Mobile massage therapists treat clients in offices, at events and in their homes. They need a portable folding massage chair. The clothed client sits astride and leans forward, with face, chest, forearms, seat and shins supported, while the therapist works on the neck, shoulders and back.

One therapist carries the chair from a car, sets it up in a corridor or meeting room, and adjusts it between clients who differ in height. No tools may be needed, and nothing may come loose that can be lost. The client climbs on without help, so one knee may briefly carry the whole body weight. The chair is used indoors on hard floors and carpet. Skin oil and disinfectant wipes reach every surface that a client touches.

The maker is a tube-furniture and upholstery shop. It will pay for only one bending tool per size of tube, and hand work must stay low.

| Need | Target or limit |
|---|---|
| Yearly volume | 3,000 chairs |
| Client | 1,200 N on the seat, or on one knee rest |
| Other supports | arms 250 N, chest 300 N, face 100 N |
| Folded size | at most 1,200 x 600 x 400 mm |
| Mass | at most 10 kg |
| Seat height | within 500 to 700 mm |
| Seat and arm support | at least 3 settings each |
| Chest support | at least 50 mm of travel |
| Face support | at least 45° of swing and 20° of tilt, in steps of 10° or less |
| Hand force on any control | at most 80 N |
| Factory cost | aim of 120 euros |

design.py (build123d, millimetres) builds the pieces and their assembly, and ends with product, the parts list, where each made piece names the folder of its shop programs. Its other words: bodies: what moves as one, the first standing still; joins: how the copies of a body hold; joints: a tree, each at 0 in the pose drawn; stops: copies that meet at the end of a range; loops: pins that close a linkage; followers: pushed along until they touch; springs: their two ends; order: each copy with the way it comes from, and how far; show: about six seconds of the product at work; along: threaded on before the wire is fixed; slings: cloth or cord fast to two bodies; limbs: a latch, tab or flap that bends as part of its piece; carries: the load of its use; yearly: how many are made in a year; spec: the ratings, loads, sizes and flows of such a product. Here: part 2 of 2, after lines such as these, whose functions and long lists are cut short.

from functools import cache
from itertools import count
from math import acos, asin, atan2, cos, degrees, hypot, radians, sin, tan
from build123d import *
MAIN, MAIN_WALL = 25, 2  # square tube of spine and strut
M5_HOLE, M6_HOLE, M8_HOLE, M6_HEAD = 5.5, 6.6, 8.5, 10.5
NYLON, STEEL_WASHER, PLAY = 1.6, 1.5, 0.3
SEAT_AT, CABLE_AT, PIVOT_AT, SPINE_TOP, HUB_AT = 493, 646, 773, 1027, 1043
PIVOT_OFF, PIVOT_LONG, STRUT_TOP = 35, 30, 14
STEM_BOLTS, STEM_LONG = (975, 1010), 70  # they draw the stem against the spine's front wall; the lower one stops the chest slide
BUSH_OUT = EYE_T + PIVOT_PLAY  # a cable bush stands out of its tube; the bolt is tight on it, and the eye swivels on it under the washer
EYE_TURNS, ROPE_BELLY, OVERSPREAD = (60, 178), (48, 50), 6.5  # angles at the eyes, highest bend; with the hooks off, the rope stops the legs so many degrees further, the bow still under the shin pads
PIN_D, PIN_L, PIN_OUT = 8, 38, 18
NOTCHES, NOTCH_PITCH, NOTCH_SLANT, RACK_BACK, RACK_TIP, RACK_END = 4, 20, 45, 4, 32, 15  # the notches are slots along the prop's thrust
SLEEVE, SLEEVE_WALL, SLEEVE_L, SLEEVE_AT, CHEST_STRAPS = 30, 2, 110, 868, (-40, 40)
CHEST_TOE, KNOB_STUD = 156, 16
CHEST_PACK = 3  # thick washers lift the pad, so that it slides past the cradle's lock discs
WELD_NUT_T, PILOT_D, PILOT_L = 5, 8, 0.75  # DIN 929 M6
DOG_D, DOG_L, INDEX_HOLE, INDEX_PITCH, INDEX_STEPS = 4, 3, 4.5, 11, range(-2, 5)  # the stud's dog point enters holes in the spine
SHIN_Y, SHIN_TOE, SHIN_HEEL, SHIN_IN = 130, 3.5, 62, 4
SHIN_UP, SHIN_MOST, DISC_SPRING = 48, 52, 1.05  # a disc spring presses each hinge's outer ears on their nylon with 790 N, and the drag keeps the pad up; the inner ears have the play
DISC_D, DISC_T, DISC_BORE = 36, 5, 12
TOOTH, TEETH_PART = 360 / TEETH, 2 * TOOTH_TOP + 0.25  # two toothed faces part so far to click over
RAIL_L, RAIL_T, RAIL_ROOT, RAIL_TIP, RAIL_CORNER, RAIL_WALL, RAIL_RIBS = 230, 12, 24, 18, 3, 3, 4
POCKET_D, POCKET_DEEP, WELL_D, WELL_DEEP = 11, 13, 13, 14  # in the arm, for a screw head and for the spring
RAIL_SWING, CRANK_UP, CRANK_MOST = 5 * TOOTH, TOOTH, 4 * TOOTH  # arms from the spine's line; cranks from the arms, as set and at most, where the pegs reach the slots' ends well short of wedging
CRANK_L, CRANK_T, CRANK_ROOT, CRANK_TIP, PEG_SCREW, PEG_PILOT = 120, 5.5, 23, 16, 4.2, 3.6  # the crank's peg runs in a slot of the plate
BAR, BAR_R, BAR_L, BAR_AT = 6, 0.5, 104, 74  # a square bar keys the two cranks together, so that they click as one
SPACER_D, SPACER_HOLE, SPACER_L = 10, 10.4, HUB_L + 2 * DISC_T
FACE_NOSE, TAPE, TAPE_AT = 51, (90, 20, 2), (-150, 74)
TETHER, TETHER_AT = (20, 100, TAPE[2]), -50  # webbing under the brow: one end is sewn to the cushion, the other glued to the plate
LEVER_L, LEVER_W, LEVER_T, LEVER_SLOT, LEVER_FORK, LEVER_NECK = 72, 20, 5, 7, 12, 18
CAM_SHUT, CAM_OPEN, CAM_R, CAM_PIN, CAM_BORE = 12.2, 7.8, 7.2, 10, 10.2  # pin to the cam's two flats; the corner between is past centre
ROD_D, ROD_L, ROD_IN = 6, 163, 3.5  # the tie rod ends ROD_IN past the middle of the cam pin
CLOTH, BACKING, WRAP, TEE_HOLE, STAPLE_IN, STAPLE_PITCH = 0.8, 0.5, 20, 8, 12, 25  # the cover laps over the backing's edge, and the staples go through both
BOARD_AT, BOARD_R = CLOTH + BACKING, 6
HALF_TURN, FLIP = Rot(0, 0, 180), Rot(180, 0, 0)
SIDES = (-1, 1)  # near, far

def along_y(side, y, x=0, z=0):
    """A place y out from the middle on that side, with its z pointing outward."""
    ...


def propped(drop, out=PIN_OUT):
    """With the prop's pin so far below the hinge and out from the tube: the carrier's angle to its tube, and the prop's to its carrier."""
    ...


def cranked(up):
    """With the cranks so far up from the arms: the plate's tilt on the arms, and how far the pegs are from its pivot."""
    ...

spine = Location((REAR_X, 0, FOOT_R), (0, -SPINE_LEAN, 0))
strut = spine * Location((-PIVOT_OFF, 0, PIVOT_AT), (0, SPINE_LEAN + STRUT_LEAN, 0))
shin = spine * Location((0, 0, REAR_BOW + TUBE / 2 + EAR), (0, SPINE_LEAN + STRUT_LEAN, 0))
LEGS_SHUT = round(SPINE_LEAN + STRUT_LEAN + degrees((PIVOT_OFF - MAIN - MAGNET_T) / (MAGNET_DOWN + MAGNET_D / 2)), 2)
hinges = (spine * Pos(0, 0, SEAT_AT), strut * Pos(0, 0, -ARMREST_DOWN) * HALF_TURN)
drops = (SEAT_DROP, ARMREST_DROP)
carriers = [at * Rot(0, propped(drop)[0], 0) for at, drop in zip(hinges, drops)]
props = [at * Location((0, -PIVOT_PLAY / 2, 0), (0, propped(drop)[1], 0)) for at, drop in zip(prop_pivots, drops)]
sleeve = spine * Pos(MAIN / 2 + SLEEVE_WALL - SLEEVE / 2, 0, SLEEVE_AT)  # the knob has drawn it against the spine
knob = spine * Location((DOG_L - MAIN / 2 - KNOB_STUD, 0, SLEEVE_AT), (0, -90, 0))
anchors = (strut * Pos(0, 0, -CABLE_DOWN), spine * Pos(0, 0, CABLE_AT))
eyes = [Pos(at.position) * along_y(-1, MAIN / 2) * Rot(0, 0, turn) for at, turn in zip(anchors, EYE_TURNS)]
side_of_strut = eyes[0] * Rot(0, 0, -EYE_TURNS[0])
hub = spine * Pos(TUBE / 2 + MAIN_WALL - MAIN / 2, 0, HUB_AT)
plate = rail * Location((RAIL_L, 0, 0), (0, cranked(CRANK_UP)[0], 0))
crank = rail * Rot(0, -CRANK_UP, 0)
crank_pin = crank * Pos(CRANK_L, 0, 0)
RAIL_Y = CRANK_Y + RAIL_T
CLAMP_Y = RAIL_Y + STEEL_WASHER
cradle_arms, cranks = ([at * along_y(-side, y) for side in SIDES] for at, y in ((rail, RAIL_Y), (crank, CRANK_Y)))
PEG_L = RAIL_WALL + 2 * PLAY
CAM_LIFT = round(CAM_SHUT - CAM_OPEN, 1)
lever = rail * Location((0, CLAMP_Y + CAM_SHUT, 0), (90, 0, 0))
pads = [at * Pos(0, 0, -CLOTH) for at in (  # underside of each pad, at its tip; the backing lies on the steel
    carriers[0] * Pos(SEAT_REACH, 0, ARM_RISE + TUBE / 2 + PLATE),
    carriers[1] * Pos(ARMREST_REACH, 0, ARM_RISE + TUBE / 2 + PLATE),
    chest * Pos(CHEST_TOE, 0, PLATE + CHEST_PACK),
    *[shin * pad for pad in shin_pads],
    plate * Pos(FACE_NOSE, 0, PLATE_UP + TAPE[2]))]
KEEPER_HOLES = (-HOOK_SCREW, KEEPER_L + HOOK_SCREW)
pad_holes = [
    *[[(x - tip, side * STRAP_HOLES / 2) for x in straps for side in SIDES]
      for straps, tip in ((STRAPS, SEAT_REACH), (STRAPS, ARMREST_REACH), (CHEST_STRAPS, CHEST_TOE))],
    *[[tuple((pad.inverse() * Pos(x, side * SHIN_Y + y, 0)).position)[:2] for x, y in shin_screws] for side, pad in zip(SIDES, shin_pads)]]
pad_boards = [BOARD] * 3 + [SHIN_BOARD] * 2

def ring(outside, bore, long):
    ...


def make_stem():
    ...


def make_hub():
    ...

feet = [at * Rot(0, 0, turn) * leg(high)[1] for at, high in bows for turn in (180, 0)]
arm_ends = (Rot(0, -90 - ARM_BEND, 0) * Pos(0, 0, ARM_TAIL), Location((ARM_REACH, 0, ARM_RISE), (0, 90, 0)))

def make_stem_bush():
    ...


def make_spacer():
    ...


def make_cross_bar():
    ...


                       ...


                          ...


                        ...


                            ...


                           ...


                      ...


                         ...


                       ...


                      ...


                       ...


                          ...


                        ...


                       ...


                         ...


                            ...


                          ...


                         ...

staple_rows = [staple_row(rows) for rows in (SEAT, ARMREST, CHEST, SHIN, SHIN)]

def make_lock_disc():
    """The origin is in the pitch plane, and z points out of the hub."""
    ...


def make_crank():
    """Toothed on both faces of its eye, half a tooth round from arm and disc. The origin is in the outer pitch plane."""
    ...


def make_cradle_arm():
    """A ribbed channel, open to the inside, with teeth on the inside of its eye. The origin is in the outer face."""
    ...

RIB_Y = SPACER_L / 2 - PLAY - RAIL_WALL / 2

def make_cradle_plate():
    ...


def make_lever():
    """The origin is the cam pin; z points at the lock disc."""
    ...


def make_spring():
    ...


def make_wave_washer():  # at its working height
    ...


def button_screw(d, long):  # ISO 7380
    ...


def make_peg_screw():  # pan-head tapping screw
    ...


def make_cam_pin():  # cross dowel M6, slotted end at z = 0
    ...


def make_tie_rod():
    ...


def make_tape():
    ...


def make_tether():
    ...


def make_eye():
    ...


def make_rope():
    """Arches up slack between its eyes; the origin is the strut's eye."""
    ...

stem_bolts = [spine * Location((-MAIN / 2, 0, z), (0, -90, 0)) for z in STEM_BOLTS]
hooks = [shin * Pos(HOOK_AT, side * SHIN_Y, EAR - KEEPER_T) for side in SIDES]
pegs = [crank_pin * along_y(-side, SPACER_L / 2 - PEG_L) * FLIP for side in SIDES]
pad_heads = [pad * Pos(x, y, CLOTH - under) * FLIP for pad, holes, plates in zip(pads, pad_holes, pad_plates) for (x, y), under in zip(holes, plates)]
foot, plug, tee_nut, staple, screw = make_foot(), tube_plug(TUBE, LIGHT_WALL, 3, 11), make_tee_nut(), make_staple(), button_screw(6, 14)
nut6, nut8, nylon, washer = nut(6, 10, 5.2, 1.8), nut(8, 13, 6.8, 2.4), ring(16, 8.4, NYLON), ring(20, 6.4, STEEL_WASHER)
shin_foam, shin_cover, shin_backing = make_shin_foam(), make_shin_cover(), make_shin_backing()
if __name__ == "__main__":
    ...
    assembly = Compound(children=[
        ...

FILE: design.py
        *[at * along_y(1, MAIN / 2 + NYLON) * make_wave_washer() for at in props],  # Wave washer
        *[at * make_eye() for at in eyes],  # Eye
        side_of_strut * make_rope(),  # Rope-1
        *[at * along_y(-1, MAIN / 2 + BUSH_OUT) * washer for at in anchors],  # Washer
        *[at * along_y(-1, MAIN / 2 + BUSH_OUT + STEEL_WASHER) * button_screw(6, 40) for at in anchors],  # Cable bolt
        *[at * screw for at in stem_bolts],  # Stem bolt

        *[at * along_y(1, MAIN / 2 + STEEL_WASHER) * nut6 for at in anchors],  # Locknut M6
        hub * Rot(0, 0, 90) * make_stem(),  # Stem-1
        *[at * Pos(0, 0, -MAIN_WALL) * FLIP * make_stem_bush() for at in stem_bolts],  # Stem bush
        hub * along_y(1, 0) * make_hub(),  # Hub-1
        hub * along_y(1, RAIL_Y - WELL_DEEP) * make_spring(),  # Spring-1
        *[at * make_crank() for at in cranks],  # Crank
        crank * along_y(1, 0, BAR_AT) * make_cross_bar(),  # Cross bar-1
        *[at * make_cradle_arm() for at in cradle_arms],  # Cradle arm
        *[hub * along_y(side, SPACER_L / 2) * make_lock_disc() for side in SIDES],  # Lock disc
        *[hub * along_y(side, RAIL_Y) * washer for side in SIDES],  # Washer
        *[at * along_y(1, MAIN / 2) * washer for at in anchors],  # Washer
        *[at * washer for at in pegs],  # Washer
        *[at * Pos(KEEPER_HOLES[1], 0, 0) * FLIP * washer for at in hooks],  # Washer
        *[at * Pos(0, 0, STEEL_WASHER) * make_peg_screw() for at in pegs],  # Peg screw
        lever * make_lever(),  # Lever-1
        lever * along_y(1, LEVER_W / 2) * Rot(0, 0, 90) * make_cam_pin(),  # Cam pin-1
        lever * Pos(0, 0, ROD_L - ROD_IN) * make_tie_rod(),  # Tie rod-1
        hub * along_y(1, CLAMP_Y) * nut6,  # Locknut M6-3
        plate * along_y(1, -SPACER_L / 2) * make_spacer(),  # Spacer-1
        *[plate * along_y(-side, RAIL_Y - POCKET_DEEP) * screw for side in SIDES],  # Cradle screw
        plate * make_cradle_plate(),  # Cradle plate-1
        *[pads[5] * Pos(TAPE_AT[0], side * TAPE_AT[1], CLOTH - TAPE[2]) * make_tape() for side in SIDES],  # Tape
        pads[5] * Pos(TETHER_AT, 0, CLOTH - TAPE[2]) * make_tether(),  # Tether-1
        pads[0] * make_seat_board(),  # Seat board-1
        pads[0] * make_seat_foam(),  # Seat foam-1
        pads[0] * make_seat_cover(),  # Seat cover-1
        pads[0] * make_seat_backing(),  # Seat backing-1
        pads[1] * make_armrest_board(),  # Armrest board-1
        pads[1] * make_armrest_foam(),  # Armrest foam-1
        pads[1] * make_armrest_cover(),  # Armrest cover-1
        pads[1] * make_armrest_backing(),  # Armrest backing-1
        pads[2] * make_chest_board(),  # Chest board-1
        pads[2] * make_chest_foam(),  # Chest foam-1
        pads[2] * make_chest_cover(),  # Chest cover-1
        pads[2] * make_chest_backing(),  # Chest backing-1
        pads[3] * make_near_shin_board(),  # Near shin board-1
        pads[4] * make_far_shin_board(),  # Far shin board-1
        *[pad * shin_foam for pad in pads[3:5]],  # Shin foam
        *[pad * shin_cover for pad in pads[3:5]],  # Shin cover
        *[at * shin_backing for at in (pads[3], pads[4] * Pos(0, 0, CLOTH + BOARD_AT) * FLIP)],  # Shin backing
        pads[5] * make_face_foam(),  # Face foam-1
        pads[5] * make_face_cover(),  # Face cover-1
        pads[5] * make_face_backing(),  # Face backing-1
        *[pad * Pos(x, y, BOARD_AT + thick) * tee_nut for pad, holes, thick in zip(pads, pad_holes, pad_boards) for x, y in holes],  # Tee nut
        *[pads[2] * Pos(x, y, CLOTH) * FLIP * ring(17, 6.4, CHEST_PACK) for x, y in pad_holes[2]],  # Thick washer
        *[at * screw for at in pad_heads[:12]],  # Pad screw
        *[at * button_screw(6, 20) for at in pad_heads[12:]],  # Shin screw
        *[pad * at * staple for pad, row in zip(pads, staple_rows) for at in row],  # Staple
    ])


# ---- The product

def of(piece, *numbers):
    return [f"{piece}-{n}" for n in numbers or (1,)]


def pair(piece, k):
    return of(piece, 2 * k + 1, 2 * k + 2)


def four(piece, k):
    return pair(piece, 2 * k) + pair(piece, 2 * k + 1)


def point(at):
    return tuple(at.position)


def way(at, *local):
    return tuple((at * Pos(*local)).position - at.position)


def put(copies, source=(0, 0, 1), travel=30):
    return {"put": copies, "from": source, "travel": travel}


def from_both_sides(copies, travel=30):
    return [put([copy], (0, side, 0), travel) for copy, side in zip(copies, SIDES)]


def bolted(bolt, locknut, long, washers=(), source=None):
    return [*([put(washers, source)] if washers else []), put(bolt, NEAR, long + 10), put(locknut, FAR, 15)]


def made(material, finish, *names):
    return {name: {"folder": name.lower().replace(" ", "_"), "material": material, "finish": finish} for name in names}


def hinge(name, on, at, axis, span, **more):
    return {"name": name, "type": "hinge", "on": on, "moves": name, "at": point(at), "axis": axis, "range": span, **more}


def springy(name, copy, at, root, z, lift, **more):
    """The eye of an arm or crank, which springs outward about the arm's far end or the crank's cross bar when the lever is open."""
    return {"name": name, "of": copy, "box": [[-DISC_D, -DISC_D, -DISC_D], [root, DISC_D, DISC_D]],
            "at": point(at * Pos(root, 0, z)), "axis": way(at, 0, 1, 0), "range": [0, round(degrees(lift / root), 2)], **more}


def unpropped(out):
    """Seat, armrest and their props, with the pins drawn along their slots until they are so much further from the tube."""
    return {joint: round(now - then, 2) for name, drop in zip(CARRIERS, drops)
            for joint, now, then in zip((name, f"{name} prop"), propped(drop), propped(drop - out, PIN_OUT + out))}


def thread(male, d, pitch, start, end):
    return [{"male": male, "d": d, "pitch": pitch, "from": (0, 0, start), "to": (0, 0, end)}]


PAD_NAMES = ("Seat", "Armrest", "Chest", "Shin", "Shin", "Face")
boards = [f"{name} board-1" for name in ("Seat", "Armrest", "Chest", "Near shin", "Far shin")]

foams, covers, backings = ([f"{name} {layer}-{1 + (k == 4)}" for k, name in enumerate(PAD_NAMES)] for layer in ("foam", "cover", "backing"))
tee_nuts = [four("Tee nut", k) for k in range(5)]
pad_screws = [four("Pad screw", k) for k in range(3)] + [four("Shin screw", k) for k in range(2)]
staple_numbers = count(1)
staples = [of("Staple", *[next(staple_numbers) for _ in row]) for row in staple_rows]
pad_copies = [[boards[k], foams[k], covers[k], backings[k], *tee_nuts[k], *pad_screws[k], *staples[k]] for k in range(5)]
ups, downs = [way(pad, 0, 0, 1) for pad in pads], [way(pad, 0, 0, -1) for pad in pads]
up_spine, up_strut, NEAR, FAR = way(spine, 0, 0, 1), way(strut, 0, 0, 1), (0, -1, 0), (0, 1, 0)
CARRIERS, SHINS, CRANKS, EYES = ("seat", "armrest"), ("near shin", "far shin"), ("near crank", "far crank"), ("strut eye", "spine eye")
OPEN = {"lever": 90}

limbs = [springy(f"{side} arm eye", f"Cradle arm-{k + 1}", cradle_arms[k], RAIL_L - RAIL_TIP, -RAIL_T / 2, 2 * TEETH_PART, after=OPEN) for k, side in enumerate(("near", "far"))]
limbs[0]["with"] = ["Washer-3"]
limbs += [springy(f"{name} eye", f"Crank-{k + 1}", cranks[k], BAR_AT - BAR, -CRANK_T / 2, CAM_LIFT / 4, after={**OPEN, limbs[k]["name"]: limbs[k]["range"][1]})
          for k, name in enumerate(CRANKS)]
PARTED = {limb["name"]: limb["range"][1] for limb in limbs}
RELEASED, KNOB_OUT, FOLDED = {**OPEN, **PARTED}, (DOG_L + 1) * 360, (-59, -69)
SHINS_UP, STOWED = dict.fromkeys(SHINS, SHIN_UP), {**dict(zip(CARRIERS, FOLDED)), "seat prop": 95, "armrest prop": 95}

bodies = {
    "frame": ["Spine-1"],
    "front legs": ["Strut-1", "Strut plug-1", "Magnet-1", "Magnet screw-1", "Locknut M5-1", "Front bow-1", *of("Bush", 3, 5), "Cable bush-1", *pair("Foot", 1), *pair("Rack", 1), "Washer-1", "Washer-5", "Cable bolt-1", "Locknut M6-1"],
    "strut eye": ["Eye-1"],
    "spine eye": ["Eye-2", "Rope-1"],
    "chest": ["Sleeve-1", "Weld nut-1", *pair("Strap", 2), *four("Thick washer", 0), *pad_copies[2]],
    "knob": ["Knob-1", "Knob stud-1"],
    "cradle": [*pair("Cradle arm", 0), "Spacer-1", *pair("Cradle screw", 0), "Washer-3"],
    "cranks": [*pair("Crank", 0), "Cross bar-1", *pair("Washer", 3), *pair("Peg screw", 0)],
    "face": ["Cradle plate-1", *pair("Tape", 0), "Tether-1", foams[5], covers[5], backings[5]],
    "tie rod": ["Tie rod-1", "Cam pin-1", "Washer-4", "Locknut M6-3"],
    "lever": ["Lever-1"]}
welds = [("Spine-1", other) for other in ("Rear bow-1", "Pivot fork-1", "Bush-4", "Cable bush-2", *pair("Rack", 0))]  # MIG; dressed flush at the bushes; a cable bush is welded at its far end only
welds += [("Strut-1", other) for other in ("Front bow-1", *of("Bush", 3, 5), "Cable bush-1", *pair("Rack", 1))] + [("Rear bow-1", other) for other in ("Gusset-1", *pair("Shin fork", 0))]
welds += [("Sleeve-1", other) for other in ("Weld nut-1", *pair("Strap", 2))] + [("Stem-1", other) for other in ("Hub-1", *pair("Stem bush", 0))]
welds += [(f"Carrier arm-{k + 1}", bush) for k in range(4) for bush in pair("Arm bush", k)]
joins = [[foot, name, "press"] for k, name in enumerate(("Rear bow-1", "Front bow-1")) for foot in pair("Foot", k)]
joins += [["Rope-1", eye, "crimp"] for eye in pair("Eye", 0)]
joins += [[plug, f"Carrier arm-{k + 1}", "press"] for k in range(4) for plug in pair("Plug", k)]
joins += [["Strut plug-1", "Strut-1", "press"], *[[disc, "Hub-1", "press"] for disc in pair("Lock disc", 0)], *[["Cross bar-1", other, "press"] for other in pair("Crank", 0)]]
joins += [["Tie rod-1", "Cam pin-1", "glue"], *[[screw, "Spacer-1", "glue"] for screw in pair("Cradle screw", 0)]]  # threadlocker
joins += [[other, backings[5], "sew"] for other in (covers[5], *pair("Tape", 0), "Tether-1")]
joins += [[tape, "Cradle plate-1", "glue"] for tape in (*pair("Tape", 0), "Tether-1")]
joints = [
    hinge("front legs", "frame", strut, NEAR, [-OVERSPREAD, LEGS_SHUT], lifted=True, after=SHINS_UP, holds_by=["Hook-1", "Front bow-1"]),  # folded, the magnet holds them
    *[{"name": name, "type": "hinge", "on": on, "moves": name, "at": point(at), "axis": NEAR, "slack": True} for name, on, at in zip(EYES, ("front legs", "frame"), eyes)],
    {"name": "knob", "type": "screw", "on": "chest", "moves": "knob", "at": point(knob), "axis": way(knob, 0, 0, 1), "pitch": 1, "range": [0, 8 * 360], "comes_out": True},
    {"name": "chest", "type": "slide", "on": "frame", "moves": "chest", "at": point(sleeve), "axis": up_spine, "after": {"knob": KNOB_OUT}, "holds_by": ["Knob stud-1", "Spine-1"],
     "range": [PIVOT_AT + PIVOT_LONG / 2 + SLEEVE_L / 2 - SLEEVE_AT, STEM_BOLTS[0] - M6_HEAD / 2 - SLEEVE_L / 2 - SLEEVE_AT]},
    {"name": "tie rod", "type": "slide", "on": "frame", "moves": "tie rod", "at": point(hub), "axis": FAR, "range": [0, CAM_LIFT]},
    hinge("lever", "tie rod", lever, way(lever, 0, 1, 0), [0, 90], holds_by=["Lever-1", "Washer-3"]),
    hinge("cradle", "frame", hub, FAR, [-17 * TOOTH, 13 * TOOTH], after={**RELEASED, "armrest prop": 95, "armrest": FOLDED[1]}, holds_by=["Cradle arm-1", "Crank-1"]),  # and each crank's teeth in its lock disc
    hinge("cranks", "cradle", hub, FAR, [-CRANK_UP, CRANK_MOST - CRANK_UP], after=RELEASED, holds_by=["Crank-1", "Lock disc-1"]),
    hinge("face", "cradle", plate, NEAR, [round(cranked(up)[0] - cranked(CRANK_UP)[0], 1) for up in (0, CRANK_MOST)])]
order = [
    put(["Rear bow-1"]), put(["Gusset-1"], way(spine, 0, 0, -1)), put(["Spine-1", *pair("Shin fork", 0)], up_spine), put(["Pivot fork-1"], way(spine, -1, 0, 0)),
    put(["Bush-4", "Cable bush-2"], NEAR), *from_both_sides(pair("Rack", 0)),
    {"group": "front legs", "steps": [put(["Front bow-1"]), put(["Strut-1"], up_strut), put([*of("Bush", 3, 5), "Cable bush-1"], NEAR), *from_both_sides(of("Rack", 4, 3)),
                                      put(["Strut plug-1"], up_strut), *[put([copy], way(strut, side, 0, 0), 50) for copy, side in (("Magnet-1", 1), ("Magnet screw-1", 1), ("Locknut M5-1", -1))]]},
    put(["@front legs"], way(spine, -1, 0, 0), 60), *bolted(["Pivot bolt-1"], ["Locknut M8-9"], 45, pair("Nylon washer", 8), way(spine, -1, 0, 0)),
    *[put([f"Foot-{k + 1}"], way(at, 0, 0, 1)) for k, at in enumerate(feet)],
    {"group": "cable", "steps": [put(["Rope-1"]), *[put([f"Eye-{k + 1}"], way(eye, -1, 0, 0), 12) for k, eye in enumerate(eyes)]]},
    put(["@cable"], NEAR), put(pair("Washer", 0), NEAR), put(pair("Washer", 2), FAR), *bolted(pair("Cable bolt", 0), pair("Locknut M6", 0), 40)]

for k, name in enumerate(PAD_NAMES[:5]):  # upholstery
    joins += [[foams[k], boards[k], "glue"], [backings[k], boards[k], "glue"], *[[tee_nut, boards[k], "press"] for tee_nut in tee_nuts[k]]]
    fittings = [put([f"Shin bracket-{k - 2}", f"Keeper-{k - 2}"], downs[k]), put([f"Hook-{k - 2}", f"Washer-{k + 6}"], downs[k]), put(pad_screws[k], downs[k])] if name == "Shin" else []
    order.append({"group": f"pad {k}", "steps": [
        put([boards[k]]), put(tee_nuts[k], ups[k]), put([foams[k]], ups[k]), put([backings[k]], downs[k]), put([covers[k]], ups[k], 80), put(staples[k], downs[k]), *fittings]})

for k, name in enumerate(SHINS):
    bodies[name] = [*pad_copies[3 + k], f"Shin bracket-{k + 1}", f"Hook-{k + 1}", f"Keeper-{k + 1}", f"Washer-{k + 9}"]
    joints.append(hinge(name, "frame", shin * Pos(0, SIDES[k] * SHIN_Y, 0), FAR, [0, SHIN_MOST], holds_by=[f"Nylon washer-{9 + 5 * k}", f"Shin bracket-{k + 1}"]))
    order += [put([f"@pad {3 + k}"], up_strut, 40), put(four("Nylon washer", 2 + k), way(spine, -1, 0, 0)),
              *[{"put": [bolt], "path": [[0, -22 * ear, 0], way(spine, -60, 0, 0)]} for bolt, ear in zip(pair("Shin bolt", k), SIDES)],
              put([f"Disc spring-{k + 1}"], (0, SIDES[k], 0), 15), *from_both_sides(pair("Locknut M8", 2 + k), 15)]

for k, name in enumerate(CARRIERS):
    arms, straps, plugs, bushes = pair("Carrier arm", k), pair("Strap", k), four("Plug", k), four("Arm bush", k)
    prop, pin, bush, wave = (f"{piece}-{k + 1}" for piece in ("Prop", "Prop pin", "Bush", "Wave washer"))
    toe, out, axis = f"Plug-{9 + k}", way(hinges[k], 1, 0, 0), way(hinges[k], 0, -1, 0)
    bodies[name] = [*arms, *straps, *plugs, *bushes, *pad_copies[k], *of("Hinge bolt", k + 1, k + 3), *of("Locknut M8", k + 1, k + 3), *pair("Nylon washer", k), *pair("Nylon washer", k + 2), wave]
    bodies[f"{name} prop"] = [prop, pin, bush, toe]
    welds += [(arm, strap) for arm in arms for strap in straps] + [(prop, pin), (prop, bush)]
    joins.append([toe, prop, "press"])
    lift, swing = (now - then for now, then in zip(propped(drops[k]), propped(drops[k] - (NOTCHES - 2) * NOTCH_PITCH - RACK_TIP + PIN_OUT, RACK_TIP)))  # pin just out of the top notch
    joints += [hinge(name, ("frame", "front legs")[k], hinges[k], axis, [FOLDED[k], (45, 29)[k]], after={f"{name} prop": 95}, holds_by=[pin, f"Rack-{2 * k + 1}"]),
               hinge(f"{name} prop", name, props[k], axis, [round(swing, 1), 100], after={name: round(lift, 1)}, holds_by=[f"Nylon washer-{6 + k}", bush])]
    order += [
        {"group": f"{name} prop", "steps": [put([prop]), put([pin], way(props[k], -1, 0, 0)), put([bush], NEAR), put([toe], way(props[k], 0, 0, -1))]},
        {"group": name, "steps": [
            put(arms), put(bushes[:2], axis), put(bushes[2:], way(hinges[k], 0, 1, 0)), put(straps, ups[k]), *[put(plugs[end::2], way(carriers[k] * arm_ends[end], 0, 0, 1)) for end in (0, 1)],
            put([f"@{name} prop"], downs[k]), put([wave], downs[k]), *bolted([f"Hinge bolt-{k + 3}"], [f"Locknut M8-{k + 3}"], 80, pair("Nylon washer", k + 2), downs[k]),
            put([f"@pad {k}"], ups[k]), put(pad_screws[k], downs[k])]},
        put([f"@{name}"], way(hinges[k], 1, 0, 1), 70), *bolted([f"Hinge bolt-{k + 1}"], [f"Locknut M8-{k + 1}"], 80, pair("Nylon washer", k), out)]

order += [
    {"group": "chest", "steps": [
        put(["Sleeve-1"]), put(["Weld nut-1"], downs[2]), put(pair("Strap", 2), ups[2]), put(four("Thick washer", 0), ups[2]), put(["@pad 2"], ups[2]), put(pad_screws[2], downs[2])]},
    put(["@chest"], up_spine, 220), put(bodies["knob"], downs[2], 15),
    {"group": "hub", "steps": [put(["Stem-1"]), put(pair("Stem bush", 0), downs[2]), put(["Hub-1"], up_spine), *from_both_sides(pair("Lock disc", 0))]},
    put(["@hub"], up_spine, 80), put(pair("Stem bolt", 0), downs[2]),
    put(["Crank-1"], NEAR), put(["Cross bar-1"], FAR), {"group": "plate", "steps": [put(["Cradle plate-1"]), put(["Spacer-1"], NEAR, 110)]}, {"put": ["@plate"], "path": [[0, PEG_L + 1, 0], way(plate, 0, 0, 50)]},
    put(["Crank-2"], FAR), *from_both_sides(of("Washer", 8, 7), 15), *from_both_sides(of("Peg screw", 2, 1), 15),
    *from_both_sides(pair("Cradle arm", 0)), *from_both_sides(pair("Cradle screw", 0)), put(["Spring-1"], FAR), *from_both_sides(pair("Washer", 1)),
    {"group": "lever", "steps": [put(["Lever-1"]), put(["Cam pin-1"], way(lever, 0, 1, 0)), put(["Tie rod-1"], FAR)]},
    put(["@lever"], NEAR, ROD_L), put(["Locknut M6-3"], FAR),
    {"group": "face cushion", "steps": [put([foams[5]]), put([backings[5]], downs[5]), put([covers[5]], ups[5], 70), put([*pair("Tape", 0), "Tether-1"], downs[5])]},
    put(["@face cushion"], ups[5])]

product = {
    "name": "Portable folding massage chair",
    "yearly": 3000,
    "pieces": {
        **made("structural steel S355", "black paint", "Spine", "Rear bow", "Front bow", "Gusset"),
        **made("mild steel S235", "black paint", "Strut", "Carrier arm", "Prop", "Prop pin", "Bush", "Arm bush", "Cable bush", "Sleeve", "Spacer", "Cross bar",
               "Pivot fork", "Shin fork", "Shin bracket", "Hook", "Strap", "Rack"),
        **made("mild steel S235", "grey paint", "Stem", "Stem bush", "Hub"),
        **made("PA6-GF30", "black plastic", "Cradle arm", "Crank"),
        **made("PP", "black plastic", "Keeper"),
        **made("PA6-GF30", "grey plastic", "Lock disc"),
        **made("ABS", "black plastic", "Cradle plate"),
        **made("zinc", "chrome", "Lever"),
        **made("rubber", "black rubber", "Foot"),
        **made("plywood", "plywood", *[name[:-2] for name in boards]),
        **made("foam", "cream foam", *[f"{name} foam" for name in PAD_NAMES]),  # polyurethane of FOAM_DENSITY
        **made("fabric", "#1f1f29 plastic", *[f"{name} cover" for name in PAD_NAMES]),
        **made("fabric", "black fabric", *[f"{name} backing" for name in PAD_NAMES]),
        **made("spring steel", "blackened steel", "Spring"),
        "Hinge bolt": {"bought": "ISO7380 M8x80", "finish": "zinc steel"},
        "Shin bolt": {"bought": "ISO7380 M8x20", "finish": "zinc steel"},
        "Magnet screw": {"bought": "ISO10642 M5x40", "finish": "blackened steel"},
        "Pivot bolt": {"bought": "ISO7380 M8x45", "finish": "zinc steel"},
        "Cable bolt": {"bought": "ISO7380 M6x40", "finish": "zinc steel"},
        "Pad screw": {"bought": "ISO7380 M6x14", "finish": "zinc steel"},
        "Shin screw": {"bought": "ISO7380 M6x20", "finish": "zinc steel"},
        "Stem bolt": {"bought": "ISO7380 M6x14", "finish": "blackened steel"},
        "Peg screw": {"bought": "TAPPING 4.2x9.5", "finish": "blackened steel"},
        "Cradle screw": {"bought": "ISO7380 M6x14", "finish": "blackened steel"},
        "Tie rod": {"bought": f"ROD M6x{ROD_L}"},
        "Locknut M8": {"bought": "ISO7040 M8"},
        "Locknut M6": {"bought": "ISO7040 M6"},
        "Locknut M5": {"bought": "ISO7040 M5", "finish": "blackened steel"},
        "Nylon washer": {"bought": "NYLON M8", "finish": "black plastic"},
        "Wave washer": {"bought": "wave washer, spring steel 16 x 8.4 x 0.25, free height 1.8, 150 N at 0.8", "material": "spring steel", "finish": "blackened steel", "grams": 0.3},
        "Disc spring": {"bought": "disc spring DIN 2093 A, 16 x 8.2 x 0.9, 1010 N", "material": "spring steel 51CrV4", "finish": "blackened steel", "grams": 1.05},
        "Magnet": {"bought": "neodymium pot magnet 25 x 8, countersunk for M5, 180 N", "material": "mild steel", "finish": "blackened steel", "grams": 26},
        "Washer": {"bought": "large or penny washer M6, 20 x 1.5, zinc steel", "material": "mild steel", "finish": "zinc steel"},
        "Thick washer": {"bought": "heavy washer DIN 7349 M6, 17 x 3, zinc steel", "material": "mild steel", "finish": "zinc steel"},
        "Weld nut": {"bought": "weld nut DIN 929 M6, unplated", "material": "mild steel", "finish": "black paint", "threads": thread(False, 6, 1, -PILOT_L, WELD_NUT_T)},
        "Knob": {"bought": "star knob 32, M6x16 stud with dog point, DIN 6336", "material": "pa6, glass-filled", "finish": "black plastic", "grams": 9},
        "Knob stud": {"bought": "star knob 32, M6x16 stud with dog point, DIN 6336", "material": "zinc steel", "finish": "zinc steel", "threads": thread(True, 6, 1, 0, DOG_L - KNOB_STUD)},
        "Cam pin": {"bought": "cross dowel barrel nut M6, 10 x 20, slotted, steel", "material": "mild steel S235", "finish": "zinc steel", "threads": [
            {"male": False, "d": 6, "pitch": 1, "from": (-CAM_PIN / 2, 0, -LEVER_W / 2), "to": (CAM_PIN / 2, 0, -LEVER_W / 2)}]},
        "Tee nut": {"bought": "drive-in T-nut M6 with ribbed barrel 8 x 9, steel", "material": "mild steel", "finish": "zinc steel", "threads": thread(False, 6, 1, -7.7, 1.3)},
        "Staple": {"bought": "staple 80/8, crown 12.8 x leg 8, upholstery", "material": "zinc steel", "finish": "zinc steel"},
        "Plug": {"bought": "tube end plug or cap, plug for tube 20 x 20 x 1-2", "material": "polyethylene", "finish": "black plastic", "grams": 1.8},
        "Strut plug": {"bought": "short tube end plug for tube 25 x 25 x 2, 7 deep", "material": "polyethylene", "finish": "black plastic", "grams": 2},
        "Tape": {"bought": "hook-and-loop tape 20 wide, sew-on loop and self-adhesive hook", "material": "fabric", "finish": "black fabric"},
        "Tether": {"bought": "polyester webbing 20 x 2, cut to 100", "material": "fabric", "finish": "black fabric"},
        "Eye": {"bought": "crimp eye M10 for 3 mm wire rope", "material": "mild steel", "finish": "zinc steel"},
        "Rope": {"bought": "sheathed steel wire rope 3 mm, 7 x 7, 5 kN", "material": "steel cord", "finish": "zinc steel"}},
    "bodies": bodies,
    "joins": joins + [[*weld, "weld"] for weld in welds],
    "joints": joints,
    "limbs": limbs,
    "stops": [{"joint": "front legs", "at": LEGS_SHUT, "between": ["Magnet-1", "Spine-1"]},
              *[{"joint": name, "at": 0, "between": [f"Keeper-{k + 1}", "Front bow-1"]} for k, name in enumerate(SHINS)]],
    "loops": [{"type": "slot", "between": ["face", "cranks"], "at": point(crank_pin * Pos(0, -side * RIB_Y, 0)), "axis": FAR, "along": way(plate, 1, 0, 0)} for side in SIDES],
    "followers": [{"joint": "tie rod", "between": ["Lever-1", "Washer-3"], "toward": 1}],
    "springs": [{"copy": "Spring-1", "from": ["far arm eye", point(hub * Pos(0, RAIL_Y - WELL_DEEP, 0))], "to": ["tie rod", point(hub * Pos(0, RAIL_Y, 0))]}],
    "slings": [["Rope-1", "spine eye", "strut eye"]],
    "order": order,
    "show": [
        {"move": {"lever": 90, "knob": KNOB_OUT}, "seconds": 0.6},
        {"move": PARTED, "seconds": 0.1},
        {"move": {"cradle": -5 * TOOTH}, "seconds": 0.7},
        {"move": {"cradle": 3 * TOOTH, "cranks": 2 * TOOTH, "chest": 2 * INDEX_PITCH}, "seconds": 1},
        {"move": dict.fromkeys(PARTED, 0), "seconds": 0.1},
        {"move": {"lever": 0, "knob": 0}, "seconds": 0.5},
        *[{"move": unpropped(out), "seconds": 0.15, "steady": True} for out in (NOTCH_PITCH / 2, NOTCH_PITCH)],
        {"move": STOWED, "seconds": 1},
        {"move": SHINS_UP, "seconds": 0.7},
        {"move": {"front legs": LEGS_SHUT}, "seconds": 1.1}],
    "carries": [{"on": [name], "newtons": load} for name, load in zip(covers, (1200, 250, 300, 400, 400, 100))],
    "spec": {"size": [800, 520, 1140], "grams": 11000, "loads": [{"on": covers[3], "newtons": 1200, "way": [0, 0, -1]}]}}  # the client kneels on one pad to get on
